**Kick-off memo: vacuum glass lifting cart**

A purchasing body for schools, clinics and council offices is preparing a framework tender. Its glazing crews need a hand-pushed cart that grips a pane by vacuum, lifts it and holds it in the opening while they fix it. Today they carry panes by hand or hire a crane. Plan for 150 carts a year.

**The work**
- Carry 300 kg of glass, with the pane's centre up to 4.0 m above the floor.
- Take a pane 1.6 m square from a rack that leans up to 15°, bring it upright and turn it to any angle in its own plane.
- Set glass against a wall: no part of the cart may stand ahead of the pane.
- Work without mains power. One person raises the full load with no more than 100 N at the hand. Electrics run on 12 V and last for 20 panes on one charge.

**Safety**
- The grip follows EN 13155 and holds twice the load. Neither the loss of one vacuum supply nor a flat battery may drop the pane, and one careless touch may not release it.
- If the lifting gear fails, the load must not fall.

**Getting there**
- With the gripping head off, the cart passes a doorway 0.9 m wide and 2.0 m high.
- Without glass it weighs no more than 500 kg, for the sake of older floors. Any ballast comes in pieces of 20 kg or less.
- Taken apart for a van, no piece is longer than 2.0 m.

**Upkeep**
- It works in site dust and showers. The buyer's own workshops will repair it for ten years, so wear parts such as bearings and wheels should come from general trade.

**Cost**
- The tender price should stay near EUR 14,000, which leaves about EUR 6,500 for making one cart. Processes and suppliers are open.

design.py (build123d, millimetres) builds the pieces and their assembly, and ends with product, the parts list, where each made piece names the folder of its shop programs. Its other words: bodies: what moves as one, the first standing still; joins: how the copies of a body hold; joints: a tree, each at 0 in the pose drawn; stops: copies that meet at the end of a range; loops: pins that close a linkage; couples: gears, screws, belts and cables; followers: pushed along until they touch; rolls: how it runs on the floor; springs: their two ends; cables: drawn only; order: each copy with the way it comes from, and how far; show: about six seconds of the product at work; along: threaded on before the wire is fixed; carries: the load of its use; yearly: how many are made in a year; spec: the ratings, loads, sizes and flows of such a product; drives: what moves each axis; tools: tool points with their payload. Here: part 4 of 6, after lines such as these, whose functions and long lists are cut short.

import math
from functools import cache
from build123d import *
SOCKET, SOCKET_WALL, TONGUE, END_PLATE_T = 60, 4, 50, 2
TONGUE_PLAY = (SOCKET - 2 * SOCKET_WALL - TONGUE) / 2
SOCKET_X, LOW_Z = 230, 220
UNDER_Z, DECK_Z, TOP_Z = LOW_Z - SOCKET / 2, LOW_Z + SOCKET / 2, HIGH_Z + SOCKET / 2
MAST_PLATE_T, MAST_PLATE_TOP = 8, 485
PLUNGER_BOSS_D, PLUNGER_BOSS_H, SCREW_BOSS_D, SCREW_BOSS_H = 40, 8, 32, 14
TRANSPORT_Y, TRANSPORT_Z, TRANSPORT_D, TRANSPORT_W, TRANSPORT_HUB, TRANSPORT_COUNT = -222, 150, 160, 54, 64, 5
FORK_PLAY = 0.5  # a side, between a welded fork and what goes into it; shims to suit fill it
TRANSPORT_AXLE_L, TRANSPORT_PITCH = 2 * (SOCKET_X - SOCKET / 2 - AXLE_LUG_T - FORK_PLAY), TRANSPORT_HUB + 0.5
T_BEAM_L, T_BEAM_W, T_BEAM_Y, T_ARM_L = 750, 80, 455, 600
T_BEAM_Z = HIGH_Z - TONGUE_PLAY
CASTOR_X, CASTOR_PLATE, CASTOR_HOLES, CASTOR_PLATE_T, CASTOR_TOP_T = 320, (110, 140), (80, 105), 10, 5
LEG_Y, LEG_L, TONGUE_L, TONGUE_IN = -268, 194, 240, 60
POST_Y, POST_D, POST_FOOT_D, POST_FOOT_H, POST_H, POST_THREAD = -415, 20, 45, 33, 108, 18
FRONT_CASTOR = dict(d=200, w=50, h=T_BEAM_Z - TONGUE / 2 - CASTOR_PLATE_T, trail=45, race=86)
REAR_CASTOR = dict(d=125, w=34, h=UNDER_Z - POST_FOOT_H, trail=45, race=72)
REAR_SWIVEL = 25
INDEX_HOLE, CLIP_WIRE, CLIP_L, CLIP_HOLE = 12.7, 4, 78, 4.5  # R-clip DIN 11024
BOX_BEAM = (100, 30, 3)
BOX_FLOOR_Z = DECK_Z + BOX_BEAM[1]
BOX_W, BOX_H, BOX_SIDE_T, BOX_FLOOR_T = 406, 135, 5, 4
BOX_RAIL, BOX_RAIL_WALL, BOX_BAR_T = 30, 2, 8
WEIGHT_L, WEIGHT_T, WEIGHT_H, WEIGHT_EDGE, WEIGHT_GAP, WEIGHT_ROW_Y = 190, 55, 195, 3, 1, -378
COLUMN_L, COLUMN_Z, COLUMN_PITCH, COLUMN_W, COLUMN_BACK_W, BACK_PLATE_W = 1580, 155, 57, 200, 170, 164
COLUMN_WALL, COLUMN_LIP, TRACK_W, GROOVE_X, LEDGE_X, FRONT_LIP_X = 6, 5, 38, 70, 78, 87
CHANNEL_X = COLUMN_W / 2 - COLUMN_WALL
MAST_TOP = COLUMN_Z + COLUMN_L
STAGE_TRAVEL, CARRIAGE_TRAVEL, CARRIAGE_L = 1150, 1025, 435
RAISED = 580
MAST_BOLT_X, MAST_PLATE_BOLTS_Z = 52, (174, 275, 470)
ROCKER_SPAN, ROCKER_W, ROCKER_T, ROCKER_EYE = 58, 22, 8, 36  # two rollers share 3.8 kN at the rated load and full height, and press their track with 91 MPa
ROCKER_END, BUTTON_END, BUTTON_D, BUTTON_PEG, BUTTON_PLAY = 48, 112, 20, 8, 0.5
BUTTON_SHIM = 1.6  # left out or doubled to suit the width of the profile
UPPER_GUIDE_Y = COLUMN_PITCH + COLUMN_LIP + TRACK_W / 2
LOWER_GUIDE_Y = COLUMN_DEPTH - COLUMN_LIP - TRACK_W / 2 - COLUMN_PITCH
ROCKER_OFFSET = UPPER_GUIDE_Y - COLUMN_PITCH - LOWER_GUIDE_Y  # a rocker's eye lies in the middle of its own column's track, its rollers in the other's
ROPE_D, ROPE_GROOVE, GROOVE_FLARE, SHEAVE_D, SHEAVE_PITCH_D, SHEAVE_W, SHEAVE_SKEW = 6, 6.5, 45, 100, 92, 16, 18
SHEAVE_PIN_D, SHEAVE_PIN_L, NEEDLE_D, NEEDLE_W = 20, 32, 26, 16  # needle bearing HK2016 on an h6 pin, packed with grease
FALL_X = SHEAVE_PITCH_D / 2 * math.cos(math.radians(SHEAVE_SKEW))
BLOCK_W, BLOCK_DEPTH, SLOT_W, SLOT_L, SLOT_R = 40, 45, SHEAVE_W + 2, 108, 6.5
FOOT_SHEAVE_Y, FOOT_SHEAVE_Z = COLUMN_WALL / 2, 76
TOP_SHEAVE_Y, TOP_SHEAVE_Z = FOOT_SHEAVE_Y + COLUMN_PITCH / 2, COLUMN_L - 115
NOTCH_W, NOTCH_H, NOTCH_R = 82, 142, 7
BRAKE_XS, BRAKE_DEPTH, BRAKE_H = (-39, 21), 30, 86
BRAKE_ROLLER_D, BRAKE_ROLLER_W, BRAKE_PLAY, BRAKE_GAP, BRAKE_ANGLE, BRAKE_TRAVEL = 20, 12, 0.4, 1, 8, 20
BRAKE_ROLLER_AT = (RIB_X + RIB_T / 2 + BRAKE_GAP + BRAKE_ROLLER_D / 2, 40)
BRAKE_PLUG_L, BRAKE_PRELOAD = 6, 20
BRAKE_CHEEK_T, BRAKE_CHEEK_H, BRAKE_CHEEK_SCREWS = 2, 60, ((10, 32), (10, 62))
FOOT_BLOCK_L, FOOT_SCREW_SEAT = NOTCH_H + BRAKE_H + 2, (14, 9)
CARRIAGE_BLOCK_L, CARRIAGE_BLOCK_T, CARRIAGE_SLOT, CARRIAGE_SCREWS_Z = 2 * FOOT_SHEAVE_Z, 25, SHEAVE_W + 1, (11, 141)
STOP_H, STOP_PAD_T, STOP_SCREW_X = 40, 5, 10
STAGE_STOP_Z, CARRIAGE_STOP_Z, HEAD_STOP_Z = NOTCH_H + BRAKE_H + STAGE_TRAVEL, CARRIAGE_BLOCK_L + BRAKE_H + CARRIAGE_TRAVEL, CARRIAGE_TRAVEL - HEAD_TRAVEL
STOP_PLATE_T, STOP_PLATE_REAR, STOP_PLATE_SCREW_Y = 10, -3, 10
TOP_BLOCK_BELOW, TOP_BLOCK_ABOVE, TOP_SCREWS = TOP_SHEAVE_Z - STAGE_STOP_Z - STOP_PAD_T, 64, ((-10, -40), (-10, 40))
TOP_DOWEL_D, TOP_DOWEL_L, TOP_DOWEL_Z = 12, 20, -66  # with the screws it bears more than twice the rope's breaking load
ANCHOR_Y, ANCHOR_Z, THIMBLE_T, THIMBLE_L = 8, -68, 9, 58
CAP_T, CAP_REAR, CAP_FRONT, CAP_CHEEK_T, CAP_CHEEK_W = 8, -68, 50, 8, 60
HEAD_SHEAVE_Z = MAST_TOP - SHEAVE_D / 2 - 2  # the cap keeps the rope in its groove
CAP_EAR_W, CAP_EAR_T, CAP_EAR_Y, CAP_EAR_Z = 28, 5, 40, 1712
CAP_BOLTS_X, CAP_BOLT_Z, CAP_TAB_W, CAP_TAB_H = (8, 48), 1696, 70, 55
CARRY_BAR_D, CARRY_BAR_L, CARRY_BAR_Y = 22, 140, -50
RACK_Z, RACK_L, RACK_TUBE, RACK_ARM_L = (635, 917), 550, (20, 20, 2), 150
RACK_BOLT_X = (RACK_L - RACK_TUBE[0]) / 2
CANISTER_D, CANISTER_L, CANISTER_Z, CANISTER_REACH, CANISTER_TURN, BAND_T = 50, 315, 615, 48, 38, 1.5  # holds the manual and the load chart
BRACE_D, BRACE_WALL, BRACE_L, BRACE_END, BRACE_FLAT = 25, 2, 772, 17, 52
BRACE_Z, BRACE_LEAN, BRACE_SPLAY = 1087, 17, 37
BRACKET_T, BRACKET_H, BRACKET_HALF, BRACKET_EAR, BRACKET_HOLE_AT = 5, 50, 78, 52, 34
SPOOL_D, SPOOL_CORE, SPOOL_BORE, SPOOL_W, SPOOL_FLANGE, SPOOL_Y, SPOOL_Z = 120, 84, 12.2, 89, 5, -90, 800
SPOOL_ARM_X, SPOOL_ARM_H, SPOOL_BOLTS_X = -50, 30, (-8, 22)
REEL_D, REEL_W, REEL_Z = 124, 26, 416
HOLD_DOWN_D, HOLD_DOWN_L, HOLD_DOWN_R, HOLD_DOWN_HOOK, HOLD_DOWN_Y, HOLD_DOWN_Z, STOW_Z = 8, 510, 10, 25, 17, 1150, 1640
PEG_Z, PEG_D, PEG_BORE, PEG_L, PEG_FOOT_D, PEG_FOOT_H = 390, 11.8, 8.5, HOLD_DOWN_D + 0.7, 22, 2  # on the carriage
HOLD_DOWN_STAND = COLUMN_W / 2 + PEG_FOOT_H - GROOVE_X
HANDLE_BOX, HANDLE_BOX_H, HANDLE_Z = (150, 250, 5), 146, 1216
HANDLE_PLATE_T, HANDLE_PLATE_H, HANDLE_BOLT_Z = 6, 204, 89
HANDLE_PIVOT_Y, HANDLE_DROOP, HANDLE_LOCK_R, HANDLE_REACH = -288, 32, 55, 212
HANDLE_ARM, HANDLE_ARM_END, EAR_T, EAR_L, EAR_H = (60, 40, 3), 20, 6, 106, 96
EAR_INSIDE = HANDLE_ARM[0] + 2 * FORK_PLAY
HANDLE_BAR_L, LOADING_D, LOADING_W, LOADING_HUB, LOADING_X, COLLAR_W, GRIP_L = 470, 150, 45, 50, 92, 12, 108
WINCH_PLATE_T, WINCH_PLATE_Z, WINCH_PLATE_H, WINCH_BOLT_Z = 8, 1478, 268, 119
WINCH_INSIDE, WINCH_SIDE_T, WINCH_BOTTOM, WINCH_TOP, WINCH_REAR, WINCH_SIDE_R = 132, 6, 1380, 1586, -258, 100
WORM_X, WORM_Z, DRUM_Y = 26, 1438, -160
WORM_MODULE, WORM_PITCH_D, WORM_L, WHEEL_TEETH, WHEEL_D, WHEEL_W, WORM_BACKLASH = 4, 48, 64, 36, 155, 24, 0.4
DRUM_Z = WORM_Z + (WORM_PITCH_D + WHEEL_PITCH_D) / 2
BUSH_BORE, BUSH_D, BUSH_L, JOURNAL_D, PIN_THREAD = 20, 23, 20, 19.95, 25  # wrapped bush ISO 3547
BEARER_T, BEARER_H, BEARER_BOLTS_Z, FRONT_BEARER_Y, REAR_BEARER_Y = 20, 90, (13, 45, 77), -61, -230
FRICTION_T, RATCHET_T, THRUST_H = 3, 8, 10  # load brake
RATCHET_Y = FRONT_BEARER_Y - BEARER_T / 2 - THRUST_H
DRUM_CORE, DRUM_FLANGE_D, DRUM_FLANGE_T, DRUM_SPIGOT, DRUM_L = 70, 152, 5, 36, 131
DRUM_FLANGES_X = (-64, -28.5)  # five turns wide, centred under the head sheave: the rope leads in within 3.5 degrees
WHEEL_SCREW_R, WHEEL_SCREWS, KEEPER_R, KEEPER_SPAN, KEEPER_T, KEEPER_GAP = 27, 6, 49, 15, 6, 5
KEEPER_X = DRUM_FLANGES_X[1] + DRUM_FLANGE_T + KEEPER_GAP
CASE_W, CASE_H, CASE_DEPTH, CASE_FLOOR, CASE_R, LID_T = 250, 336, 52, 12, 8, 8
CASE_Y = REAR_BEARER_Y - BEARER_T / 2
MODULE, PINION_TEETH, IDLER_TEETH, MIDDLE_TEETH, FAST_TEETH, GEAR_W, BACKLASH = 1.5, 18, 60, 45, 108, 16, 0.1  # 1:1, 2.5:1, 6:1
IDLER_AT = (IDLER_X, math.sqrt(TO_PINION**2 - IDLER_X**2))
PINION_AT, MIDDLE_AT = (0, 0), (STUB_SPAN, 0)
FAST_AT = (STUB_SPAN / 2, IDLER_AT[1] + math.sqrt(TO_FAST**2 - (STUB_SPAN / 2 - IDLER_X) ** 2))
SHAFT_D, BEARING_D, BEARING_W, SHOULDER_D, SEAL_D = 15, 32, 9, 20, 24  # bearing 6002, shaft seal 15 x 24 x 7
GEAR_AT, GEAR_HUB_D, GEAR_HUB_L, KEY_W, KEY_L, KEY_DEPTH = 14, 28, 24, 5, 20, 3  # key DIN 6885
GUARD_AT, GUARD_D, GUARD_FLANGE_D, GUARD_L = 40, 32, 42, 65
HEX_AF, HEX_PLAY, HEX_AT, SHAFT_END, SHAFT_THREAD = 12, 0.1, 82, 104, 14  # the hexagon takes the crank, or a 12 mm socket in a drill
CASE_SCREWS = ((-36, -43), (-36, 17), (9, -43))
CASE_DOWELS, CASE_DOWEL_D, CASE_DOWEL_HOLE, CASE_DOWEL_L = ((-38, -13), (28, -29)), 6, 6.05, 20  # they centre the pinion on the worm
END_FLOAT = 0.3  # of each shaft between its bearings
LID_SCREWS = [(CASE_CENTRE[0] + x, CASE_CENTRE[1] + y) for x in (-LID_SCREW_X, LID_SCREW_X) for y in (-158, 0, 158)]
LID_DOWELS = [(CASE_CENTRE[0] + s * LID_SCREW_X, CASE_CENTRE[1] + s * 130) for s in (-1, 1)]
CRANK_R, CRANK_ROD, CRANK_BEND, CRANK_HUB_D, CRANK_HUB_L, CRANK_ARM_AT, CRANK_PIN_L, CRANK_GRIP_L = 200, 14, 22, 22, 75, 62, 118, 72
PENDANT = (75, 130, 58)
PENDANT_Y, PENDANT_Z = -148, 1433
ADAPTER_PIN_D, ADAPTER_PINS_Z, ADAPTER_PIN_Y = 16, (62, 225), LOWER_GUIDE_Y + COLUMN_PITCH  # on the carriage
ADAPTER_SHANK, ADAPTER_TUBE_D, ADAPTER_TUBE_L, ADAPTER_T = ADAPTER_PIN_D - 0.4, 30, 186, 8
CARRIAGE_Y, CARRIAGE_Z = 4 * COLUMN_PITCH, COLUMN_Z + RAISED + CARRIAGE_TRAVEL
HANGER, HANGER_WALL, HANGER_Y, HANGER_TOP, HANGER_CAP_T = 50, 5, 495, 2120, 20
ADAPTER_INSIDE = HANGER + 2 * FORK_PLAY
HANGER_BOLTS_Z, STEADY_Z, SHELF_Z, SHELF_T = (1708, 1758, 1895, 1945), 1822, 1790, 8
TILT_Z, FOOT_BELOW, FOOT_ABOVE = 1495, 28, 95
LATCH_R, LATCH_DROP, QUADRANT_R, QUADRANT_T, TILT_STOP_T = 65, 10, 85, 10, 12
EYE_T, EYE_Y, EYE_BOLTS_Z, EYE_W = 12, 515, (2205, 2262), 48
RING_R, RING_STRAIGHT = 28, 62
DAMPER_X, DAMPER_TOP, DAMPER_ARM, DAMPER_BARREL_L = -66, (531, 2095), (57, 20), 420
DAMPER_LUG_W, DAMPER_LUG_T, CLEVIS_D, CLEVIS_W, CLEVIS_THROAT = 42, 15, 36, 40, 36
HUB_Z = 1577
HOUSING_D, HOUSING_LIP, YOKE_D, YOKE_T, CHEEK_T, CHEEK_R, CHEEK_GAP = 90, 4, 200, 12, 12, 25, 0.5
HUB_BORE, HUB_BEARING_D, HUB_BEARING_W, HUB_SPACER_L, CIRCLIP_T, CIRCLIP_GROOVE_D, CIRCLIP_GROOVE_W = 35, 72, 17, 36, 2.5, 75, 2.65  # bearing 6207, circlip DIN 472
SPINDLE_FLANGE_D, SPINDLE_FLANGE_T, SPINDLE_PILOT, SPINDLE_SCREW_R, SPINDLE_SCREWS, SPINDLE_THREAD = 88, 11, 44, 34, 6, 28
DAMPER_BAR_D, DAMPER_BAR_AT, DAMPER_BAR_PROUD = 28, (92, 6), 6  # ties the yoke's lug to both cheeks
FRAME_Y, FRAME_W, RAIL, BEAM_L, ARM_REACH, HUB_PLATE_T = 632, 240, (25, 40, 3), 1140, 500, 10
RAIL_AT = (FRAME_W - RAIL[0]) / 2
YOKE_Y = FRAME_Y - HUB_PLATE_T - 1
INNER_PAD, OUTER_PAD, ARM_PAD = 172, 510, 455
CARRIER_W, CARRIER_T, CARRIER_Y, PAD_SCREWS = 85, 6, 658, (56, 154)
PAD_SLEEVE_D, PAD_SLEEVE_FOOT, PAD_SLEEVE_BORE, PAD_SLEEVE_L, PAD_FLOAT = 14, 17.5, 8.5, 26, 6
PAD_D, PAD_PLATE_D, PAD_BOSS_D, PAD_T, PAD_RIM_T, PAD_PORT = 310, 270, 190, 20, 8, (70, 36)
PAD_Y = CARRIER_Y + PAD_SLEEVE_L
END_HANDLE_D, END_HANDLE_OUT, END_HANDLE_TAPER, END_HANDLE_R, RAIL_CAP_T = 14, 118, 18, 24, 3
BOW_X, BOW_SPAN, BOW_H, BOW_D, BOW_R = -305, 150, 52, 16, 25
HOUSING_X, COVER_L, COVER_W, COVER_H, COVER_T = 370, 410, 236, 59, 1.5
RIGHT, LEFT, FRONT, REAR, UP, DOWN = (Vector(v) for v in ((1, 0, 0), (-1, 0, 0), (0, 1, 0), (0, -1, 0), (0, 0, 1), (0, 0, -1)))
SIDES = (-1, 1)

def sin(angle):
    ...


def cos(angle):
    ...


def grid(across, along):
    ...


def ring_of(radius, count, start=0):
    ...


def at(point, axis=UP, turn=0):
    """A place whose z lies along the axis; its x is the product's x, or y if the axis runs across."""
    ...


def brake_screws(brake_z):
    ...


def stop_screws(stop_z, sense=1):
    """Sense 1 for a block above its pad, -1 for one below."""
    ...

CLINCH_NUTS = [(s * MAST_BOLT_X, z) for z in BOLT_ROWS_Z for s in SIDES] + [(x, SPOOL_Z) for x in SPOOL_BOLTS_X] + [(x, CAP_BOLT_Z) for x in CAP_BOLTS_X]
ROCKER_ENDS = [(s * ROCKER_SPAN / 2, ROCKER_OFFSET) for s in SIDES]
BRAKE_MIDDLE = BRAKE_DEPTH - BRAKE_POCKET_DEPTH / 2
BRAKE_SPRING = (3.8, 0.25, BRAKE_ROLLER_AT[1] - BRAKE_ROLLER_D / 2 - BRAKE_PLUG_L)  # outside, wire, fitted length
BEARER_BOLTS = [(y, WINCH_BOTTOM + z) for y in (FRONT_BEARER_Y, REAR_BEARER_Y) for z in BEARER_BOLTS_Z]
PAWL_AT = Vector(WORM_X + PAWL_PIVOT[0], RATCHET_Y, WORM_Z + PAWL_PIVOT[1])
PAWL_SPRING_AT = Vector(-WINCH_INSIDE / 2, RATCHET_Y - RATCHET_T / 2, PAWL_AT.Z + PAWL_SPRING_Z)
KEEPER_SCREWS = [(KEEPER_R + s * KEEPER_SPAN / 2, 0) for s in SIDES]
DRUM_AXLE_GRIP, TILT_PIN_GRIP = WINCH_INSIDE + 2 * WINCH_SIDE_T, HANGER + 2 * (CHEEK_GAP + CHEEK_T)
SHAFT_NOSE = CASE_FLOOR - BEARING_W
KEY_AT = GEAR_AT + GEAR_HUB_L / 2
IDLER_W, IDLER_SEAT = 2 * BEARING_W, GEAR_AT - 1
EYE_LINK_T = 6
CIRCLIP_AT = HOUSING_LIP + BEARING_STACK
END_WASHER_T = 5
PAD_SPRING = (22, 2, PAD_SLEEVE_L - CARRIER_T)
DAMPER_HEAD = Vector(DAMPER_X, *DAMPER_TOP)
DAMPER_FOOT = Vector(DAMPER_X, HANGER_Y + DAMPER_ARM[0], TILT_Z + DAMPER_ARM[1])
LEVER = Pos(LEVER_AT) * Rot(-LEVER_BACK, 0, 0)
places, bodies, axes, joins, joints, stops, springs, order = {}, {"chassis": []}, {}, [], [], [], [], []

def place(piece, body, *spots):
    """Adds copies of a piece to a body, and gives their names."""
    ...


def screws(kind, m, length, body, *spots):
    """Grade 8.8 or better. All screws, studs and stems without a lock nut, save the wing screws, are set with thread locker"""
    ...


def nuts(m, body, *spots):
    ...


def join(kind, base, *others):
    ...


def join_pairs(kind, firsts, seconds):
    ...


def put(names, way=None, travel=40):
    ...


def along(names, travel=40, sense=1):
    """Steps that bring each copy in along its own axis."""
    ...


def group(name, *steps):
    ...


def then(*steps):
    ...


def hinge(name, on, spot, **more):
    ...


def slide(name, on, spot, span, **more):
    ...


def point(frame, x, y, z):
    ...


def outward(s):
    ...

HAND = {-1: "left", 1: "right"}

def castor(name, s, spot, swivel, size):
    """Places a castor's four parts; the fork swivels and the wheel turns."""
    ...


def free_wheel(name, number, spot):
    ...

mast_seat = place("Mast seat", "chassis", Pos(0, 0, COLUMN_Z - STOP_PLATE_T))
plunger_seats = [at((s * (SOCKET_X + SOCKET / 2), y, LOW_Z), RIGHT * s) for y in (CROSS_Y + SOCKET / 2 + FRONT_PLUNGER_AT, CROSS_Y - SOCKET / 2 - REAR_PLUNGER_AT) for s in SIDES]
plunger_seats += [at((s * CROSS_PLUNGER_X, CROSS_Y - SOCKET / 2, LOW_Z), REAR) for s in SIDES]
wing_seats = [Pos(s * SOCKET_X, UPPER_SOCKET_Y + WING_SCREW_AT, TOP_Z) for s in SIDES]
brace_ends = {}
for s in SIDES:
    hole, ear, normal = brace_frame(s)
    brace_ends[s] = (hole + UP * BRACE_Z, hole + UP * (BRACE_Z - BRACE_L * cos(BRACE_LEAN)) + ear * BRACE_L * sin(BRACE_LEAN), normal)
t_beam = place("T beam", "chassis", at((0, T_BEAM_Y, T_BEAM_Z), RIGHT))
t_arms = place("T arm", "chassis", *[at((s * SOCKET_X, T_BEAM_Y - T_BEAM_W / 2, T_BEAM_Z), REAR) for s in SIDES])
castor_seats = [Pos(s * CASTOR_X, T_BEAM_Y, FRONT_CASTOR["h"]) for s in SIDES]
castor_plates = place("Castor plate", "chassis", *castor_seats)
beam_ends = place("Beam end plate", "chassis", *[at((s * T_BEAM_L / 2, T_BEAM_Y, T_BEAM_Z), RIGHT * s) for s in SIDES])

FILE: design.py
join("weld", t_beam, t_arms, beam_ends, castor_plates)
castor_bolts = [seat * Pos(x, y) for seat in castor_seats for x, y in grid(*CASTOR_HOLES)]
t_member = group("T member", put(t_beam), along(t_arms + beam_ends), put(castor_plates, DOWN), *[put(castor("Front castor", s, seat, 0, FRONT_CASTOR), DOWN) for s, seat in zip(SIDES, castor_seats)],
                 along(screws("Hex bolt", 10, 30, "chassis", *[spot * at((0, 0, -CASTOR_TOP_T), DOWN) for spot in castor_bolts]), 31),
                 along(nuts(10, "chassis", *[spot * Pos(0, 0, CASTOR_PLATE_T) for spot in castor_bolts])))
then(put(t_member, FRONT, T_ARM_L), along(place("Leg wing screw", "chassis", *[seat * Pos(0, 0, T_BEAM_Z + TONGUE / 2 + 45 - TOP_Z) for seat in wing_seats])))

# Rear legs
posts = []
for s in SIDES:
    leg = place("Rear leg", "chassis", at((s * SOCKET_X, LEG_Y, LOW_Z), REAR))
    tongue = place("Leg tongue", "chassis", at((s * SOCKET_X, LEG_Y - TONGUE_IN, LOW_Z + TONGUE_PLAY), FRONT))
    posts += place("Leg post", "chassis", Pos(s * SOCKET_X, POST_Y, UNDER_Z))
    leg_end = place("Leg end plate", "chassis", at((s * SOCKET_X, LEG_Y - LEG_L, LOW_Z), REAR))
    join("weld", leg, tongue, leg_end, posts[-1:])
    wheel = castor("Rear castor", s, Pos(s * SOCKET_X, POST_Y, REAR_CASTOR["h"]), REAR_SWIVEL, REAR_CASTOR)
    then(put(group(f"{HAND[s]} leg", put(leg), put(tongue, FRONT, 70), along(leg_end), put(posts[-1:], DOWN, 120), put(wheel, DOWN)), REAR, TONGUE_L))
for seat in reversed(plunger_seats):
    seat = seat * Pos(0, 0, PLUNGER_BOSS_H)
    then(along(place("Leg plunger body", "chassis", seat) + place("Leg plunger pin", "chassis", seat), 30))  # the pins are pulled only to change legs, and have no joints

# Mast: five stages, each built up aside and then slid into the one behind from its foot
STAGES = ("chassis", "second column", "third column", "front column", "carriage")
STAGE_AT = [Pos(0, k * COLUMN_PITCH, COLUMN_Z + rise) for k, rise in enumerate((0, 0, 0, RAISED, RAISED + CARRIAGE_TRAVEL))]
PEG_AT = STAGE_AT[4] * at((-COLUMN_W / 2, ADAPTER_PIN_Y, PEG_Z), LEFT)
POSTS_AT = [at((-GROOVE_X, HOLD_DOWN_Y, z), LEFT) for z in (HOLD_DOWN_Z, STOW_Z)]
INSIDE_WALL = at((0, 0, -COLUMN_WALL), DOWN)
columns, stage_groups, foot_blocks, brakes, stop_pads, rope_sheaves = [], [], {}, {}, {}, []


def sheave_in(holder, body, name, spot, way):
    """A sheave on its needle bearing and pin. The spot lies at its middle, z along the pin; way is where it slides in from."""
    sheave, needles = place("Sheave", name, spot), place("Needle bearing", name, spot * Pos(0, 0, -NEEDLE_W / 2))
    pin = place("Sheave pin", body, spot * Pos(0, 0, -SHEAVE_PIN_L / 2))
    join("press", sheave, needles)
    join("press", pin, holder)
    hinge(name, body, spot)
    return put(group(name, put(sheave), along(needles)), way, 90) + along(pin, 45)


def guides(body, column, frame, wall_x, y, rocker_z, button_z, sense):
    """On each side a rocker with two rollers, and a wear button: sense 1 outward from the wall, -1 inward. Without button_z the rockers are bare."""
    steps = []
    for s in SIDES:
        seat = frame * at((s * wall_x, y + sense * ROCKER_OFFSET, rocker_z), RIGHT * s * sense, 90 * sense)
        rocker = place("Rocker", body, seat)
        fitting = put(rocker) + along(place("Rocker pivot", body, seat))
        if button_z:  # rockers and rollers turn on their pivots and studs, but have no joints of their own
            ends = [seat * Pos(*end, ROCKER_T) for end in ROCKER_ENDS]
            fitting += along(place("Guide roller", body, *ends)) + along(place("Roller stud", body, *ends))
            button_at = frame * at((s * wall_x, y, button_z), RIGHT * s * sense)
            button = place("Wear button", body, button_at * Pos(0, 0, BUTTON_SHIM))
            join("press", column, button)
            steps += along(place("Washer M8", body, button_at), 10) + along(button, 10)
        steps += put(group(rocker[0].lower(), fitting), RIGHT * s * sense) + along(place("Pivot nut", body, seat * INSIDE_WALL), 15)
    return steps


def fall_brake(k, brake_z):
    body, ramp_at = STAGES[k], STAGE_AT[k] * at((0, 0, brake_z), REAR)
    name, roller_at, seat = f"{body} brake roller", ramp_at * Pos(*BRAKE_ROLLER_AT, BRAKE_MIDDLE), ramp_at * at((BRAKE_ROLLER_AT[0], BRAKE_PLUG_L, BRAKE_MIDDLE), FRONT)
    brakes[k], roller, bite = place("Brake ramp", body, ramp_at), place("Brake roller", name, roller_at), BRAKE_GAP / sin(BRAKE_ANGLE)
    # Past the bite the knurl sinks up to 1 mm into the rib, which pinches it with 25 kN and brakes with 10; the joint ends at the bite
    slide(name, body, roller_at * at((0, 0, 0), (-sin(BRAKE_ANGLE), cos(BRAKE_ANGLE), 0)), [0, bite], holds_by="load")
    stops.extend([{"joint": name, "at": 0, "between": roller + brakes[k]}, {"joint": name, "at": bite, "between": roller + [columns[k - 1]]}])
    spring = place("Brake spring", body, seat)
    springs.append({"copy": spring[0], "from": [body, list(seat.position)], "to": [name, list(point(seat, 0, 0, BRAKE_SPRING[2]))]})
    return put(group(f"{body} brake", put(brakes[k]), along(roller), along(place("Brake cheek", body, ramp_at * Pos(0, 0, BRAKE_DEPTH))),
                     along(screws("Countersunk screw", 3, 8, body, *[ramp_at * Pos(*spot, BRAKE_DEPTH + BRAKE_CHEEK_T) for spot in BRAKE_CHEEK_SCREWS])),
                     put(spring, DOWN), along(screws("Set screw", 5, BRAKE_PLUG_L, body, seat * at((0, 0, -BRAKE_PLUG_L), DOWN)))), REAR)


def web_screws(body, frame, spots):
    return along(screws("Button screw", 8, 20, body, *[frame * at((x, 0, z), REAR) for x, z in spots]))


def stop_at(k, z, sense=1):
    return STAGE_AT[k] * at((0, COLUMN_WALL + BLOCK_DEPTH / 2, z), UP * sense, outward(sense))


def padded_stop(k, z, sense=1):
    """Gives the pad, and the steps that fit it with its block."""
    block, pad = place("Stop block", STAGES[k], stop_at(k, z, sense) * Pos(0, 0, STOP_PAD_T)), place("Stop pad", STAGES[k], stop_at(k, z, sense))
    join("glue", block, pad)
    return pad, put(block, FRONT, 100) + web_screws(STAGES[k], STAGE_AT[k], stop_screws(z, sense)) + put(pad, FRONT, 100)


for k, (body, frame, piece) in enumerate(zip(STAGES, STAGE_AT, ("Fixed column", "Middle column", "Middle column", "Front column", "Carriage"))):
    column = place(piece, body, frame)
    columns += column
    steps = put(column)
    if piece == "Fixed column":
        clinch_nuts = place("Clinch nut", body, *[at((x, COLUMN_WALL, z), FRONT) for x, z in CLINCH_NUTS], *[spot * INSIDE_WALL for spot in POSTS_AT])
        join("press", column, clinch_nuts)  # clinched after anodising
        steps += along(clinch_nuts, 10)
    else:
        steps += guides(body, column, frame, GROOVE_X, LOWER_GUIDE_Y, ROCKER_END, BUTTON_END, 1)
    if piece == "Carriage":
        clinch_nuts = place("Clinch nut", body, PEG_AT * INSIDE_WALL)
        join("press", column, clinch_nuts)
        steps += along(clinch_nuts, 10) + guides(body, column, frame, GROOVE_X, LOWER_GUIDE_Y, CARRIAGE_L - ROCKER_END, CARRIAGE_L - BUTTON_END, 1)
        middle = frame * Pos(0, -CARRIAGE_SLOT / 2, FOOT_SHEAVE_Z)
        foot_blocks[k] = place("Carriage block", body, frame * Pos(0, 0, FOOT_SHEAVE_Z))
        steps += put(group("carriage block", put(foot_blocks[k]), sheave_in(foot_blocks[k], body, "carriage sheave", middle * at((0, 0, 0), FRONT), FRONT)), REAR, 60)
        steps += along(screws("Button screw", 8, 20, body, *[frame * at((0, COLUMN_WALL, z), FRONT) for z in CARRIAGE_SCREWS_Z]))
        steps += fall_brake(k, CARRIAGE_BLOCK_L) + along(screws("Button screw", 8, 16, body, *[frame * at((x, COLUMN_WALL, z), FRONT) for x, z in brake_screws(CARRIAGE_BLOCK_L)]))
        rope_sheaves.append((body, middle, -1))
    else:
        button_z = None if piece == "Front column" else COLUMN_L - BUTTON_END  # the front column's bare rockers are a second stop for the carriage
        steps += guides(body, column, frame, CHANNEL_X, UPPER_GUIDE_Y, COLUMN_L - ROCKER_END, button_z, -1)
    if piece in ("Fixed column", "Front column"):
        stop_pads[k], fitting = padded_stop(k, CARRIAGE_STOP_Z if k else STAGE_STOP_Z)
        steps += fitting
    if piece in ("Middle column", "Front column"):
        foot, top = frame * Pos(0, FOOT_SHEAVE_Y, FOOT_SHEAVE_Z), frame * Pos(0, TOP_SHEAVE_Y, TOP_SHEAVE_Z)
        foot_blocks[k], top_block = place("Foot block", body, foot), place("Top block", body, top)
        low, high = foot * Rot(0, 0, SHEAVE_SKEW), top * Rot(0, 0, -SHEAVE_SKEW)
        rope_sheaves += [(body, low, -1), (body, high, 1)]
        shear_dowel = place("Shear dowel", body, frame * at((0, TOP_DOWEL_L, TOP_SHEAVE_Z + TOP_DOWEL_Z), REAR))
        join("press", top_block, shear_dowel)
        top_steps = put(top_block) + along(shear_dowel) + sheave_in(top_block, body, f"{body} top sheave", high * at((0, 0, 0), FRONT), Plane(high).x_dir)
        if piece == "Front column":
            anchor = top * at((BLOCK_W / 2, ANCHOR_Y, ANCHOR_Z), RIGHT)
            top_steps += along(place("Thimble", body, anchor)) + along(screws("Hex bolt", 12, 25, body, anchor * Pos(0, 0, THIMBLE_T)))
        else:
            stop_pads[k] = place("Stop pad", body, stop_at(k, STAGE_STOP_Z))
            join("glue", top_block, stop_pads[k])
            top_steps += put(stop_pads[k], DOWN)
        steps += put(group(f"{body} top block", top_steps), FRONT, 100) + web_screws(body, frame, [(x, TOP_SHEAVE_Z + z) for x, z in TOP_SCREWS])
        steps += put(group(f"{body} foot block", put(foot_blocks[k]), sheave_in(foot_blocks[k], body, f"{body} foot sheave", low * at((0, 0, 0), FRONT), Plane(low).x_dir)), DOWN, FOOT_BLOCK_L + 10)
        heads = [foot * at((x, BLOCK_W / 2 - FOOT_SCREW_SEAT[1], z), FRONT) for x, z in brake_screws(NOTCH_H - FOOT_SHEAVE_Z)]
        steps += fall_brake(k, NOTCH_H) + along(screws("Cap screw", 8, 25, body, *heads))
    stage_groups.append(group(f"stage {k + 1}", steps))

head_stop, fitting = padded_stop(3, HEAD_STOP_Z, -1)
stage_groups[3:] = [group("front stages", put(stage_groups[3]), put(stage_groups[4], DOWN, COLUMN_L), fitting)]
steps = put(stage_groups[0]) + [step for stage in stage_groups[1:] for step in put(stage, DOWN, COLUMN_L + RAISED + 20)]
stop_plates = {0: mast_seat}
for k in (1, 2, 3):
    stop_plates[k] = place("Stop plate", STAGES[k], STAGE_AT[k] * Pos(0, 0, -STOP_PLATE_T))
    steps += put(stop_plates[k], DOWN) + along(screws("Button screw", 6, 20, STAGES[k], *[STAGE_AT[k] * at((s * STOP_SCREW_X, STOP_PLATE_SCREW_Y, -STOP_PLATE_T), DOWN) for s in SIDES]))


def mast_bolts(thickness, rows, length=20):
    return along(screws("Hex bolt", 8, length, "chassis", *[at((s * MAST_BOLT_X, -thickness, z), REAR) for z in rows for s in SIDES]), length + 2)


then(put(group("mast", steps), UP, 400), mast_bolts(MAST_PLATE_T, MAST_PLATE_BOLTS_Z))

# Transport wheels
transport_axle = place("Transport axle", "chassis", at((-TRANSPORT_AXLE_L / 2, TRANSPORT_Y, TRANSPORT_Z), RIGHT))
transport_wheels = [free_wheel("Transport wheel", k + 1, at(((k - (TRANSPORT_COUNT - 1) / 2) * TRANSPORT_PITCH, TRANSPORT_Y, TRANSPORT_Z), RIGHT)) for k in range(TRANSPORT_COUNT)]
axle_collars = place("Clamp collar", "chassis", *[at((s * TRANSPORT_COUNT * TRANSPORT_PITCH / 2, TRANSPORT_Y, TRANSPORT_Z), RIGHT * s) for s in SIDES])
join("clamp", transport_axle, axle_collars)
then(put(group("transport wheels", put(transport_axle), *[put(wheel, RIGHT, 400) for wheel in transport_wheels], along(axle_collars)), DOWN, 120),
     put(place("Fork shim", "chassis", *[at((s * TRANSPORT_AXLE_L / 2, TRANSPORT_Y, TRANSPORT_Z), RIGHT * s) for s in SIDES]), DOWN, 100),
     along(screws("Hex bolt", 10, 25, "chassis", *[at((s * (SOCKET_X - SOCKET / 2), TRANSPORT_Y, TRANSPORT_Z), RIGHT * s) for s in SIDES])))

# Cap with the head sheave
head_sheave = at((-FALL_X, 0, HEAD_SHEAVE_Z), LEFT)
cap = place("Mast cap", "chassis", Pos(0, 0, MAST_TOP))
cap_cheeks = place("Cap cheek", "chassis", *[at((x - FALL_X, 0, HEAD_SHEAVE_Z), RIGHT) for x in (-SLOT_W / 2 - CAP_CHEEK_T, SLOT_W / 2)])
cap_ears = place("Cap ear", "chassis", *[at((s * (COLUMN_W / 2 + FORK_PLAY), CAP_EAR_Y, CAP_EAR_Z), RIGHT * s, outward(s)) for s in SIDES])
cap_tab = place("Cap tab", "chassis", at((0, 0, MAST_TOP), REAR))
carry_bar = place("Carry bar", "chassis", at((0, CARRY_BAR_Y, MAST_TOP - CARRY_BAR_D / 2), RIGHT))
join("weld", cap, cap_cheeks, cap_ears, cap_tab, carry_bar)
then(put(group("mast cap", put(cap), put(cap_cheeks, DOWN), along(cap_ears), put(cap_tab, DOWN), put(carry_bar, DOWN), sheave_in(cap_cheeks, "chassis", "head sheave", head_sheave, DOWN)), UP, 130),
     along(screws("Hex bolt", 8, 20, "chassis", *[at((x, -CAP_T, CAP_BOLT_Z), REAR) for x in CAP_BOLTS_X])))

# Leg racks with the document tube, spool and reel of the control lead, hold-down bar, braces
canister_clips = []
for z in RACK_Z:
    bar = place("Rack bar", "chassis", at((0, -RACK_TUBE[0] / 2, z), RIGHT))
    arms = place("Rack arm", "chassis", *[at((s * (RACK_L - RACK_TUBE[0]) / 2, 0, z), FRONT) for s in SIDES])
    sleeves = place("Rack sleeve", "chassis", *[at((s * MAST_BOLT_X, 0, z), REAR) for s in SIDES])
    join("weld", bar, arms, sleeves)
    then(put(group(f"rack at {z}", put(bar), along(arms + sleeves)), REAR, 200), mast_bolts(RACK_TUBE[0], [z], 35))
    left, right = (Pos(s * RACK_BOLT_X, -RACK_TUBE[0] / 2, z + RACK_TUBE[1] / 2) for s in SIDES)
    canister_clips += place("Canister clip", "chassis", right * Rot(0, 0, CANISTER_TURN))
    then(along(canister_clips[-1:]), along(screws("Button screw", 6, 30, "chassis", left, right * Pos(0, 0, BAND_T))),
         along(nuts(6, "chassis", *[spot * at((0, 0, -RACK_TUBE[1]), DOWN) for spot in (left, right)])))
canister_at = Pos(RACK_BOLT_X, -RACK_TUBE[0] / 2, CANISTER_Z) * Rot(0, 0, CANISTER_TURN) * Pos(CANISTER_REACH, 0)
canister = place("Canister", "chassis", canister_at) + place("Canister cap", "chassis", canister_at * Pos(0, 0, CANISTER_L))
join("clamp", canister, canister_clips)
join("press", canister, canister[1:])
then(along(canister, CANISTER_L + 10))
spool_at = at((SPOOL_ARM_X + BRACKET_T, SPOOL_Y, SPOOL_Z), RIGHT)
hinge("spool", "chassis", spool_at)
then(put(place("Spool arm", "chassis", Pos(0, 0, SPOOL_Z)), REAR), along(screws("Hex bolt", 8, 20, "chassis", *[at((x, -BRACKET_T, SPOOL_Z), REAR) for x in SPOOL_BOLTS_X])),
     put(place("Spool", "spool", spool_at * Pos(0, 0, 0.5)), REAR, 100), along(place("Spool screw", "chassis", spool_at), 115),
     along(nuts(10, "chassis", at((SPOOL_ARM_X, SPOOL_Y, SPOOL_Z), LEFT))))
reel_at = at((0, -MAST_PLATE_T, REEL_Z), REAR)
then(along(place("Lead reel", "chassis", reel_at)), along(place("Large washer M8", "chassis", reel_at * Pos(0, 0, REEL_W))), along(screws("Hex bolt", 8, 35, "chassis", reel_at * Pos(0, 0, REEL_W + 2))))
post_ends = [spot * Pos(0, 0, HOLD_DOWN_STAND + PEG_L) for spot in POSTS_AT]
hold_down_posts = place("Hold down post", "chassis", *POSTS_AT)
hold_down = place("Hold down bar", "hold down", at(point(POSTS_AT[0], 0, 0, HOLD_DOWN_STAND + HOLD_DOWN_D / 2), RIGHT))
wave_washer = place("Wave washer M12", "chassis", POSTS_AT[0] * Pos(0, 0, HOLD_DOWN_STAND + HOLD_DOWN_D))
then(along(hold_down_posts), put(hold_down, LEFT), along(wave_washer), along(place("Large washer M8", "chassis", *post_ends)),
     along(screws("Hex bolt", 8, 55, "chassis", *[spot * Pos(0, 0, 2) for spot in post_ends]), 60))
then(put(place("Brace bracket", "chassis", Pos(0, 0, BRACE_Z)), REAR), mast_bolts(BRACKET_T, [BRACE_Z]))
for top, foot, normal in brace_ends.values():
    brace = place("Brace", "chassis", Plane((top + foot) / 2 + normal * (BRACKET_T / 2 + BRACE_WALL), normal.cross(top - foot), top - foot).location)
    then(put(brace, normal, 15), along(screws("Hex bolt", 10, 25, "chassis", *[at(end + normal * (BRACKET_T / 2 + 2 * BRACE_WALL), normal) for end in (top, foot)]), 27),
         along(nuts(10, "chassis", *[at(end - normal * BRACKET_T / 2, -normal) for end in (top, foot)]), 18))

# Winch
winch_plate = place("Winch plate", "chassis", at((0, 0, WINCH_PLATE_Z), REAR))
winch_sides = place("Left winch side", "chassis", at((-WINCH_INSIDE / 2 - WINCH_SIDE_T, DRUM_Y, DRUM_Z), RIGHT)) + place("Right winch side", "chassis", at((WINCH_INSIDE / 2, DRUM_Y, DRUM_Z), RIGHT))
join("weld", winch_plate, winch_sides)
then(put(group("winch frame", put(winch_plate), put(winch_sides, REAR)), REAR), mast_bolts(WINCH_PLATE_T, [WINCH_PLATE_Z + s * WINCH_BOLT_Z for s in SIDES]))


def meshing(centre, teeth, other_centre, other_teeth, other_turn):
    """The turn at which a gear's teeth fall into the gaps of the other gear."""
    toward = math.degrees(math.atan2(centre[1] - other_centre[1], centre[0] - other_centre[0]))
    return (toward + 180 + 180 / teeth + (toward - other_turn) * other_teeth / teeth) % (360 / teeth)


IDLER_TURN = meshing(IDLER_AT, IDLER_TEETH, MIDDLE_AT, MIDDLE_TEETH, 0)
WORM_TURN, FAST_TURN = (meshing(centre, teeth, IDLER_AT, IDLER_TEETH, IDLER_TURN) for centre, teeth in ((PINION_AT, PINION_TEETH), (FAST_AT, FAST_TEETH)))
DRUM_AT = at((0, DRUM_Y, DRUM_Z), RIGHT, (WORM_TURN - 90) / WHEEL_TEETH)


def on_worm(y, turn=0):
    return at((WORM_X, y, WORM_Z), REAR, turn)


front_bearer, rear_bearer = place("Front bearer", "chassis", on_worm(FRONT_BEARER_Y)), place("Rear bearer", "chassis", on_worm(REAR_BEARER_Y))
worm_bushes = place("Bush", "chassis", *[on_worm(y + BUSH_L / 2) for y in (FRONT_BEARER_Y, REAR_BEARER_Y)])
join_pairs("press", worm_bushes, front_bearer + rear_bearer)  # wrapped bushes come oversize for an H7 seat, and are drawn as fitted
thrust_at = on_worm(RATCHET_Y + THRUST_H)
thrust = (place("Thrust seat washer", "chassis", thrust_at) + place("Thrust balls", "thrust cage", thrust_at * Pos(0, 0, THRUST_H / 2))
          + place("Thrust shaft washer", "thrust washer", thrust_at * at((0, 0, THRUST_H), DOWN)))
pawl_at = at(PAWL_AT + FRONT * THRUST_H, REAR)
worm_set = group("worm set", put(front_bearer), along(worm_bushes[:1]), put(thrust, REAR), along(place("Ratchet wheel", "ratchet", on_worm(RATCHET_Y))),
                 along(place("Pawl spacer", "chassis", pawl_at)), along(place("Pawl", "pawl", pawl_at * Pos(0, 0, THRUST_H - 0.8))), along(place("Pawl screw", "chassis", pawl_at)),
                 along(place("Friction disc", "worm", on_worm(RATCHET_Y - RATCHET_T))), along(place("Worm", "worm", on_worm(DRUM_Y, WORM_TURN)), 50),
                 put(group("rear bearer", put(rear_bearer), along(worm_bushes[1:])), REAR))
then(put(worm_set, DOWN, 110), put(place("Bearer shim", "chassis", *[at((-WINCH_INSIDE / 2, y, WINCH_BOTTOM), RIGHT) for y in (FRONT_BEARER_Y, REAR_BEARER_Y)]), DOWN, 110),
     along(screws("Hex bolt", 8, 20, "chassis", *[at((s * DRUM_AXLE_GRIP / 2, y, z), RIGHT * s) for s in SIDES for y, z in BEARER_BOLTS])),
     put(place("Pawl spring", "chassis", at(PAWL_SPRING_AT, RIGHT)), DOWN, 60), along(screws("Button screw", 5, 35, "chassis", at(PAWL_SPRING_AT + LEFT * WINCH_SIDE_T, LEFT))))

barrel = place("Drum barrel", "drum", DRUM_AT)
flanges = place("Drum flange", "drum", *[DRUM_AT * Pos(0, 0, x) for x in DRUM_FLANGES_X])
drum_bushes = place("Bush", "drum", *[DRUM_AT * at((0, 0, s * (DRUM_L / 2 - BUSH_L - 0.5)), UP * s) for s in SIDES])
windings = place("Rope windings", "drum", DRUM_AT)
join("weld", barrel, flanges)
join("press", barrel, drum_bushes)
join("linked", barrel, windings)
drum = group("drum", put(barrel), put(flanges[:1], LEFT), put(flanges[1:], RIGHT, 100), along(drum_bushes), [{"put": windings, "in_place": "wound"}],
             along(place("Rope keeper", "drum", DRUM_AT * Pos(KEEPER_R, 0, KEEPER_X)), 90), along(screws("Button screw", 5, 16, "drum", *[DRUM_AT * Pos(x, y, KEEPER_X + KEEPER_T) for x, y in KEEPER_SCREWS])),
             along(place("Worm wheel", "drum", DRUM_AT * Pos(0, 0, WORM_X)), 60),
             along(screws("Cap screw", 8, 35, "drum", *[DRUM_AT * Pos(x, y, WORM_X + WHEEL_W / 2) for x, y in ring_of(WHEEL_SCREW_R, WHEEL_SCREWS, 30)])))
then(put(drum, UP, 60), along(place("Drum axle", "chassis", at((-DRUM_AXLE_GRIP / 2, DRUM_Y, DRUM_Z), LEFT)), 180), along(nuts(16, "chassis", at((DRUM_AXLE_GRIP / 2, DRUM_Y, DRUM_Z), RIGHT))))

# Gearbox
GEARBOX = on_worm(CASE_Y)
SHAFT_AT = {"worm": GEARBOX * Rot(0, 0, WORM_TURN), "crank": GEARBOX * Pos(*MIDDLE_AT), "fast shaft": GEARBOX * Pos(*FAST_AT) * Rot(0, 0, FAST_TURN)}
idler_at = GEARBOX * Pos(*IDLER_AT) * Rot(0, 0, IDLER_TURN)


def shaft_bearing(inner_body, outer_body, spot, seat):
    rings = place("Shaft inner ring", inner_body, spot) + place("Shaft outer ring", outer_body, spot)
    join("press", seat, rings[1:])
    return along(rings, 25)


case, idler_stud = place("Gear case", "chassis", GEARBOX), place("Idler stud", "chassis", idler_at)
lid_dowels = place("Lid dowel", "chassis", *[GEARBOX * Pos(*spot, CASE_DEPTH - 8.5) for spot in LID_DOWELS])
case_dowels = place("Case dowel", "chassis", *[GEARBOX * Pos(*spot, -CASE_DOWEL_L / 2) for spot in CASE_DOWELS])
join("press", case, idler_stud, lid_dowels)
join("press", rear_bearer, case_dowels)
then(along(case_dowels), put(group("gear case", put(case), along(idler_stud + lid_dowels), *[shaft_bearing(body, "chassis", spot * Pos(0, 0, SHAFT_NOSE), case) for body, spot in SHAFT_AT.items()]), REAR),
     along(screws("Cap screw", 8, 25, "chassis", *[GEARBOX * Pos(*spot, CASE_FLOOR) for spot in CASE_SCREWS])), along(place("Pinion shaft", "worm", SHAFT_AT["worm"]), 70))
idler = place("Idler gear", "idler", idler_at * Pos(0, 0, IDLER_SEAT))
then(put(group("idler", put(idler), *[shaft_bearing("chassis", "idler", idler_at * Pos(0, 0, IDLER_SEAT + k * BEARING_W), idler) for k in range(2)]), REAR),
     along(place("Large washer M6", "chassis", idler_at * Pos(0, 0, IDLER_SEAT + IDLER_W))), along(screws("Button screw", 6, 12, "chassis", idler_at * Pos(0, 0, IDLER_SEAT + IDLER_W + 1.6))))
for body, gear in (("crank", "Middle gear"), ("fast shaft", "Fast gear")):
    spot = SHAFT_AT[body]
    then(put(group(gear.lower(), put(place("Input shaft", body, spot)), put(place("Key", body, spot * Pos(SHAFT_D / 2 - KEY_DEPTH, 0, KEY_AT) * Rot(0, 90, 0)), Plane(spot).x_dir),
                   along(place(gear, body, spot * Pos(0, 0, GEAR_AT)), 100), along(place("Shim ring", body, spot * Pos(0, 0, GEAR_AT + GEAR_HUB_L)), 80)), REAR, 60))
lid = place("Gear lid", "chassis", GEARBOX * Pos(0, 0, CASE_DEPTH))
steps = put(lid)
for body, spot in SHAFT_AT.items():
    guard, seal = place("Stub guard", "chassis", spot * Pos(0, 0, GUARD_AT)), place("Shaft seal", "chassis", spot * Pos(0, 0, GUARD_AT + BEARING_W + 1))
    join("press", guard, lid, seal)
    steps += put(guard, FRONT, 70) + put(seal, FRONT) + shaft_bearing(body, "chassis", spot * at((0, 0, GUARD_AT + BEARING_W + END_FLOAT), DOWN), guard)
then(put(group("gear lid", steps), REAR, 80), along(screws("Button screw", 6, 20, "chassis", *[GEARBOX * Pos(*spot, CASE_DEPTH + LID_T) for spot in LID_SCREWS])))
crank_hub = place("Crank hub", "crank", SHAFT_AT["crank"] * Pos(0, 0, HEX_AT))
crank_arm = place("Crank arm", "crank", Plane(point(SHAFT_AT["crank"], 0, 0, HEX_AT + CRANK_ARM_AT), DOWN, LEFT).location)
crank_end = SHAFT_AT["crank"] * Pos(0, -CRANK_R, HEX_AT + CRANK_ARM_AT + CRANK_PIN_L - 20)
crank_cap, crank_washer = place("Crank cap", "crank", crank_end), place("Crank washer", "crank", crank_end * Pos(0, 0, -CRANK_GRIP_L - 1.5))
join("weld", crank_hub, crank_arm)
join("press", crank_arm, crank_cap, crank_washer)  # they bite with sprung teeth, and the grip turns freely between them
then(put(group("crank", put(crank_hub), put(crank_arm, DOWN), along(crank_washer, 100), along(place("Crank grip", "crank", crank_end * Pos(0, 0, -CRANK_GRIP_L - 0.25)), 100), along(crank_cap)), REAR),
     along(place("Crank wing screw", "crank", SHAFT_AT["crank"] * Pos(0, 0, HEX_AT + CRANK_HUB_L)), 70))
pendant_at = at((-DRUM_AXLE_GRIP / 2, PENDANT_Y, PENDANT_Z), LEFT, 180)
pendant = place("Pendant", "chassis", pendant_at) + place("Pendant lid", "chassis", pendant_at * Pos(0, 0, PENDANT[2] - 24)) + place("Pendant button", "chassis", pendant_at * Pos(0, 14, PENDANT[2]))
join("magnet", winch_sides, pendant[:1])
then(along(pendant))

# Push handle with the loading wheels
handle_plate = place("Handle plate", "chassis", at((0, 0, HANDLE_Z), REAR))
handle_box = place("Handle box", "chassis", Pos(0, -HANDLE_PLATE_T - HANDLE_BOX[1] / 2, HANDLE_Z))
ears = place("Handle ear", "chassis", *[at((s * (EAR_INSIDE + EAR_T) / 2 - EAR_T / 2, HANDLE_PIVOT_Y, HANDLE_Z), RIGHT) for s in SIDES])
join("weld", handle_box, handle_plate, ears)
then(put(group("handle bracket", put(handle_plate), put(handle_box, REAR), put(ears, REAR)), REAR, 15), mast_bolts(HANDLE_PLATE_T, [HANDLE_Z + s * HANDLE_BOLT_Z for s in SIDES]))
arm_at = at((0, HANDLE_PIVOT_Y, HANDLE_Z), (0, -cos(HANDLE_DROOP), -sin(HANDLE_DROOP)))
handle_arm, handle_bar = place("Handle arm", "chassis", arm_at), place("Handle bar", "chassis", at(point(arm_at, 0, 0, HANDLE_REACH), RIGHT))
join("weld", handle_arm, handle_bar)
steps = put(handle_arm) + along(handle_bar, 280)
for s in SIDES:
    on_bar = at(point(arm_at, 0, 0, HANDLE_REACH), RIGHT * s)
    collars = place("Clamp collar", "chassis", *[on_bar * Pos(0, 0, LOADING_X + j * ((LOADING_HUB + COLLAR_W) / 2 + 0.3) - COLLAR_W / 2) for j in SIDES])
    grip = place("Handle grip", "chassis", on_bar * Pos(0, 0, HANDLE_BAR_L / 2 - GRIP_L + 4))
    join("clamp", handle_bar, collars)
    join("press", handle_bar, grip)
    steps += along(collars[:1], 200) + along(free_wheel("Loading wheel", HAND[s], on_bar * Pos(0, 0, LOADING_X)), 180) + along(collars[1:], 130) + along(grip, 115)
ear_face = EAR_INSIDE / 2 + EAR_T
fork_shims = place("Fork shim", "chassis", *[at(point(arm_at, s * HANDLE_ARM[0] / 2, 0, z), RIGHT * s) for s in SIDES for z in (0, HANDLE_LOCK_R)])
then(put(group("handle", steps), DOWN, 100), put(fork_shims, DOWN, 100),
     along(screws("Hex bolt", 10, 90, "chassis", *[at(point(arm_at, -ear_face, 0, z), LEFT) for z in (0, HANDLE_LOCK_R)]), 95),
     along(nuts(10, "chassis", *[at(point(arm_at, ear_face, 0, z), RIGHT) for z in (0, HANDLE_LOCK_R)])))

# Weight box; seven weights stand side by side, two across behind them
BOX = Pos(0, POST_Y, BOX_FLOOR_Z)
back_row = WEIGHT_ROW_Y - (WEIGHT_L + WEIGHT_T) / 2 - WEIGHT_GAP
rail_z = BOX_FLOOR_Z + BOX_H - BOX_RAIL / 2 - 2
box_beam, box_floor = place("Box beam", "chassis", BOX * at((0, 0, -BOX_BEAM[1] / 2), RIGHT)), place("Box floor", "chassis", BOX)
box_sides = place("Box side", "chassis", *[BOX * at((s * (BOX_W + BOX_SIDE_T) / 2 - BOX_SIDE_T / 2, 0, 0), RIGHT) for s in SIDES])
box_rails = (place("Box rail", "chassis", at((0, back_row - (WEIGHT_T + BOX_RAIL) / 2 - 2, rail_z), RIGHT))
             + place("Box bar", "chassis", at((0, WEIGHT_ROW_Y + (WEIGHT_L + BOX_BAR_T) / 2 + 2, rail_z), RIGHT)))
join("weld", box_beam, box_floor, box_sides)
for side in box_sides:
    join("weld", [side], box_floor, box_rails)
post_pins = place("Post clip", "chassis", *[BOX * at((s * SOCKET_X, 0, CLIP_HOLE / 2), DOWN * s, -90 * s) for s in SIDES])
join_pairs("snap", post_pins, posts)
then(put(group("weight box", put(box_beam), put(box_floor, UP), put(box_sides, UP), put(box_rails, UP)), UP, 60), put(post_pins, REAR, 50))
weight_spots = [Pos(k * (WEIGHT_T + WEIGHT_GAP), WEIGHT_ROW_Y, BOX_FLOOR_Z + BOX_FLOOR_T) * Rot(0, 0, 90) for k in range(-3, 4)]
weight_spots += [Pos(s * (WEIGHT_L / 2 + 2 * WEIGHT_GAP), back_row, BOX_FLOOR_Z + BOX_FLOOR_T) for s in SIDES]
for k, spot in enumerate(weight_spots):
    weight, handle = place("Weight", "chassis", spot), place("Weight handle", "chassis", spot * at((0, 0, WEIGHT_H), REAR))
    join("weld", weight, handle)
    join("rests", box_floor, weight)
    then(put(group(f"weight {k + 1}", put(weight), put(handle, UP)), UP, 210))

# Adapter, pinned into the carriage
adapter_y = CARRIAGE_Y + ADAPTER_PIN_Y
adapter_sides = place("Adapter side", "carriage", *[at((s * (ADAPTER_INSIDE + ADAPTER_T) / 2 - ADAPTER_T / 2, adapter_y, CARRIAGE_Z), RIGHT) for s in SIDES])
adapter_tubes = place("Adapter tube", "carriage", *[at((0, adapter_y, CARRIAGE_Z + z), RIGHT) for z in ADAPTER_PINS_Z])
shelf = place("Adapter shelf", "carriage", Pos(0, adapter_y, SHELF_Z))
for side in adapter_sides:
    join("weld", [side], adapter_tubes, shelf)
adapter_pins, adapter_clips = [], []
for body, z in zip(("lower adapter pin", "upper adapter pin"), ADAPTER_PINS_Z):  # pushed in by hand, and free to turn in their holes
    head = at((COLUMN_W / 2, adapter_y, CARRIAGE_Z + z), RIGHT)
    adapter_pins += place("Adapter pin", body, head)
    adapter_clips += place("Adapter clip", body, head * Pos(0, 0, -COLUMN_W - CLIP_HOLE / 2) * Rot(0, 0, -90))
    hinge(body, "carriage", head)
join_pairs("snap", adapter_clips, adapter_pins)
then(put(group("adapter", put(shelf), put(adapter_sides, UP, 130), along(adapter_tubes, 140)), DOWN, CARRIAGE_L), along(adapter_pins, 235), put(adapter_clips, UP, 50))
peg, peg_end = place("Hold down peg", "carriage", PEG_AT), PEG_AT * Pos(0, 0, PEG_FOOT_H + PEG_L)
then(along(peg), along(place("Large washer M8", "carriage", peg_end)), along(screws("Hex bolt", 8, 25, "carriage", peg_end * Pos(0, 0, 2))))

# Hanger with its crane eye
TILT = at((0, HANGER_Y, TILT_Z), RIGHT)
hanger, hanger_foot = place("Hanger tube", "carriage", Pos(0, HANGER_Y, TILT_Z + FOOT_ABOVE)), place("Hanger foot", "carriage", Pos(0, HANGER_Y, TILT_Z))
hanger_cap, quadrant = place("Hanger cap", "carriage", Pos(0, HANGER_Y, HANGER_TOP)), place("Latch quadrant", "carriage", TILT * Pos(0, 0, -HANGER / 2))
damper_lug = place("Damper lug", "carriage", at(DAMPER_HEAD + LEFT * DAMPER_LUG_T / 2, RIGHT))
eye_lug = place("Eye lug", "carriage", at((EYE_T / 2, EYE_Y, EYE_BOLTS_Z[0]), LEFT))
tilt_bushes = place("Bush", "carriage", *[at((s * (HANGER / 2 - BUSH_L), HANGER_Y, TILT_Z), RIGHT * s) for s in SIDES])
tilt_stop = place("Tilt stop", "carriage", TILT * Pos(0, 0, -TILT_STOP_T / 2))
join("weld", hanger_foot, hanger, quadrant, tilt_stop)
join("weld", hanger_cap, hanger, damper_lug, eye_lug)
join("press", hanger_foot, tilt_bushes)
eye_face = EYE_T / 2 + EYE_LINK_T
hanger_set = group("hanger", put(hanger_cap), put(damper_lug, DOWN), put(eye_lug, UP), put(hanger, DOWN), put(hanger_foot, DOWN), put(quadrant, REAR), put(tilt_stop, DOWN), along(tilt_bushes),
                   along(place("Eye link", "carriage", *[at((s * EYE_T / 2, EYE_Y, sum(EYE_BOLTS_Z) / 2), RIGHT * s) for s in SIDES])),
                   put(place("Lifting ring", "carriage", at((0, EYE_Y, EYE_BOLTS_Z[1] + RING_R - EYE_T), RIGHT)), UP, 60),
                   along(screws("Hex bolt", 12, 40, "carriage", *[at((-eye_face, EYE_Y, z), LEFT) for z in EYE_BOLTS_Z]), 45), along(nuts(12, "carriage", *[at((eye_face, EYE_Y, z), RIGHT) for z in EYE_BOLTS_Z])))
adapter_face = ADAPTER_INSIDE / 2 + ADAPTER_T
then(put(hanger_set, FRONT, 120), along(screws("Hex bolt", 10, 80, "carriage", *[at((-adapter_face, HANGER_Y, z), LEFT) for z in HANGER_BOLTS_Z]), 85),
     along(nuts(10, "carriage", *[at((adapter_face, HANGER_Y, z), RIGHT) for z in HANGER_BOLTS_Z])), along(place("Steady screw", "carriage", at((-HANGER / 2 - 25, HANGER_Y, STEADY_Z), LEFT, 90))))
DAMPER = at(DAMPER_HEAD, DAMPER_FOOT - DAMPER_HEAD)
damper = place("Damper barrel", "damper", DAMPER) + place("Damper rod", "damper rod", DAMPER) + place("Pump lever", "pump lever", DAMPER * LEVER)


def clevis_screw(body, eye):
    """In double shear; its greased shoulder turns in the lug."""
    seat = eye + RIGHT * CLEVIS_W / 2
    return along(place("Damper screw", body, at(seat, LEFT)), 65) + along(nuts(12, body, at(seat, RIGHT, 30)), 100)


then(put(damper, FRONT, 120), clevis_screw("damper", DAMPER_HEAD))

# Yoke with the spindle's bearings
YOKE, FRAME = at((0, YOKE_Y, HUB_Z), REAR), at((0, FRAME_Y, HUB_Z), REAR)
housing, yoke_flange = place("Hub housing", "tilt", YOKE), place("Yoke flange", "tilt", YOKE)
cheeks = place("Latch cheek", "tilt", TILT * Pos(0, 0, -TILT_PIN_GRIP / 2)) + place("Plain cheek", "tilt", TILT * Pos(0, 0, HANGER / 2 + CHEEK_GAP))
damper_bar, yoke_lug = place("Damper bar", "tilt", at(point(TILT, *DAMPER_BAR_AT, 0), LEFT)), place("Yoke lug", "tilt", TILT * Pos(0, 0, DAMPER_X - DAMPER_LUG_T / 2))
join("weld", housing, yoke_flange, cheeks)
join("weld", yoke_flange, cheeks, yoke_lug)
join("weld", damper_bar, cheeks, yoke_lug)
hub_bearings = [place("Hub inner ring", "rotate", YOKE * Pos(0, 0, z)) + place("Hub outer ring", "tilt", YOKE * Pos(0, 0, z)) for z in (HOUSING_LIP, CIRCLIP_AT - HUB_BEARING_W)]
join("press", housing, [rings[1] for rings in hub_bearings])
spacers_at = YOKE * Pos(0, 0, HOUSING_LIP + HUB_BEARING_W)
yoke = group("yoke", put(housing), put(yoke_flange, FRONT), put(cheeks, DOWN), put(yoke_lug, REAR), along(damper_bar, 130), along(hub_bearings[0], 105),
             along(place("Outer spacer", "tilt", spacers_at), 90), along(place("Inner spacer", "rotate", spacers_at), 90), along(hub_bearings[1], 60),
             along(place("Circlip", "tilt", YOKE * Pos(0, 0, CIRCLIP_AT))))

# Pad frame: two like halves, turned about the spindle
HALVES = (FRAME, FRAME * Rot(0, 0, 180))
rail_depth = -RAIL[1] / 2
PADS = [half * Rot(0, 0, turn) * Pos(-reach, 0) for half in HALVES for turn, reach in ((0, OUTER_PAD), (0, INNER_PAD), (90, ARM_PAD))]
hub_plate = place("Hub plate", "rotate", FRAME)
beam_rails = place("Beam rail", "rotate", *[half * at((0, RAIL_AT, rail_depth), RIGHT) for half in HALVES])
arm_rails = place("Arm rail", "rotate", *[half * at((s * RAIL_AT, FRAME_W / 2, rail_depth), FRONT) for half in HALVES for s in SIDES])
rail_caps = place("Rail cap", "rotate", *[half * at((BEAM_L / 2, 0, rail_depth), RIGHT, 90) for half in HALVES])
end_handles = place("End handle", "rotate", *[half * Pos(BEAM_L / 2 + RAIL_CAP_T, 0, -12) for half in HALVES])
bow = place("Bow handle", "rotate", FRAME * Pos(BOW_X, -FRAME_W / 2, -14) * Rot(0, 0, 180))
carriers = place("Pad carrier", "rotate", *[pad * Pos(0, 0, FRAME_Y - CARRIER_Y - CARRIER_T) for pad in PADS])
for rail in beam_rails:
    join("weld", [rail], hub_plate, rail_caps, carriers[:2], carriers[3:5])
join("weld", beam_rails[:1], arm_rails[:2])
join("weld", beam_rails[1:], arm_rails[2:], bow)
join("weld", carriers[5:], arm_rails[:2])
join("weld", carriers[2:3], arm_rails[2:])
join_pairs("weld", end_handles, rail_caps)
steps = (put(hub_plate) + put(beam_rails, FRONT) + along(arm_rails) + put(carriers, FRONT) + along(rail_caps) + put(end_handles[:1], RIGHT) + put(end_handles[1:], LEFT) + put(bow, DOWN)
         + put(place("Spindle", "rotate", FRAME), FRONT, 100)
         + along(screws("Cap screw", 8, 20, "rotate", *[FRAME * at((x, y, -SPINDLE_FLANGE_T), DOWN) for x, y in ring_of(SPINDLE_SCREW_R, SPINDLE_SCREWS, 30)]))
         + put(yoke, REAR, 90) + along(place("End washer", "rotate", YOKE * Pos(0, 0, CIRCLIP_AT))) + along(screws("Hex bolt", 12, 30, "rotate", YOKE * Pos(0, 0, CIRCLIP_AT + END_WASHER_T))))

# Pads, each floating on four sprung sleeves
pad_back = FRAME_Y - PAD_Y
for k, pad in enumerate(PADS):
    body, face = f"pad {k + 1}", pad * Pos(0, 0, pad_back - PAD_T)
    plate, seal = place("Pad plate", body, face), place("Pad seal", body, face)
    join("glue", plate, seal)
    studs = [pad * Pos(x, y, pad_back) for x, y in grid(*PAD_SCREWS)]
    pad_springs, sleeves = place("Pad spring", body, *studs), place("Pad sleeve", body, *studs)
    pad_washers = place("Large washer M8", body, *[stud * Pos(0, 0, PAD_SLEEVE_L) for stud in studs])
    steps += put(group(body, put(plate), put(seal, FRONT), along(place("Pad elbow", body, pad * Pos(*PAD_PORT, pad_back))), along(sleeves), along(pad_springs)), FRONT)
    steps += along(pad_washers) + along(screws("Button screw", 8, 40, body, *[stud * Pos(0, 0, PAD_SLEEVE_L + 2) for stud in studs]), 45)
    springs += [{"copy": spring, "from": [body, list(stud.position)], "to": ["rotate", list(point(stud, 0, 0, PAD_SPRING[2]))]} for spring, stud in zip(pad_springs, studs)]
    stops += [{"joint": body, "at": 0, "between": [pad_washers[0], carriers[k]]}, {"joint": body, "at": PAD_FLOAT, "between": [sleeves[0], carriers[k]]}]

# Housings, one vacuum circuit in each: the board on the left, the battery on the right
TRAYS = [half * Pos(-HOUSING_X, 0) for half in HALVES]
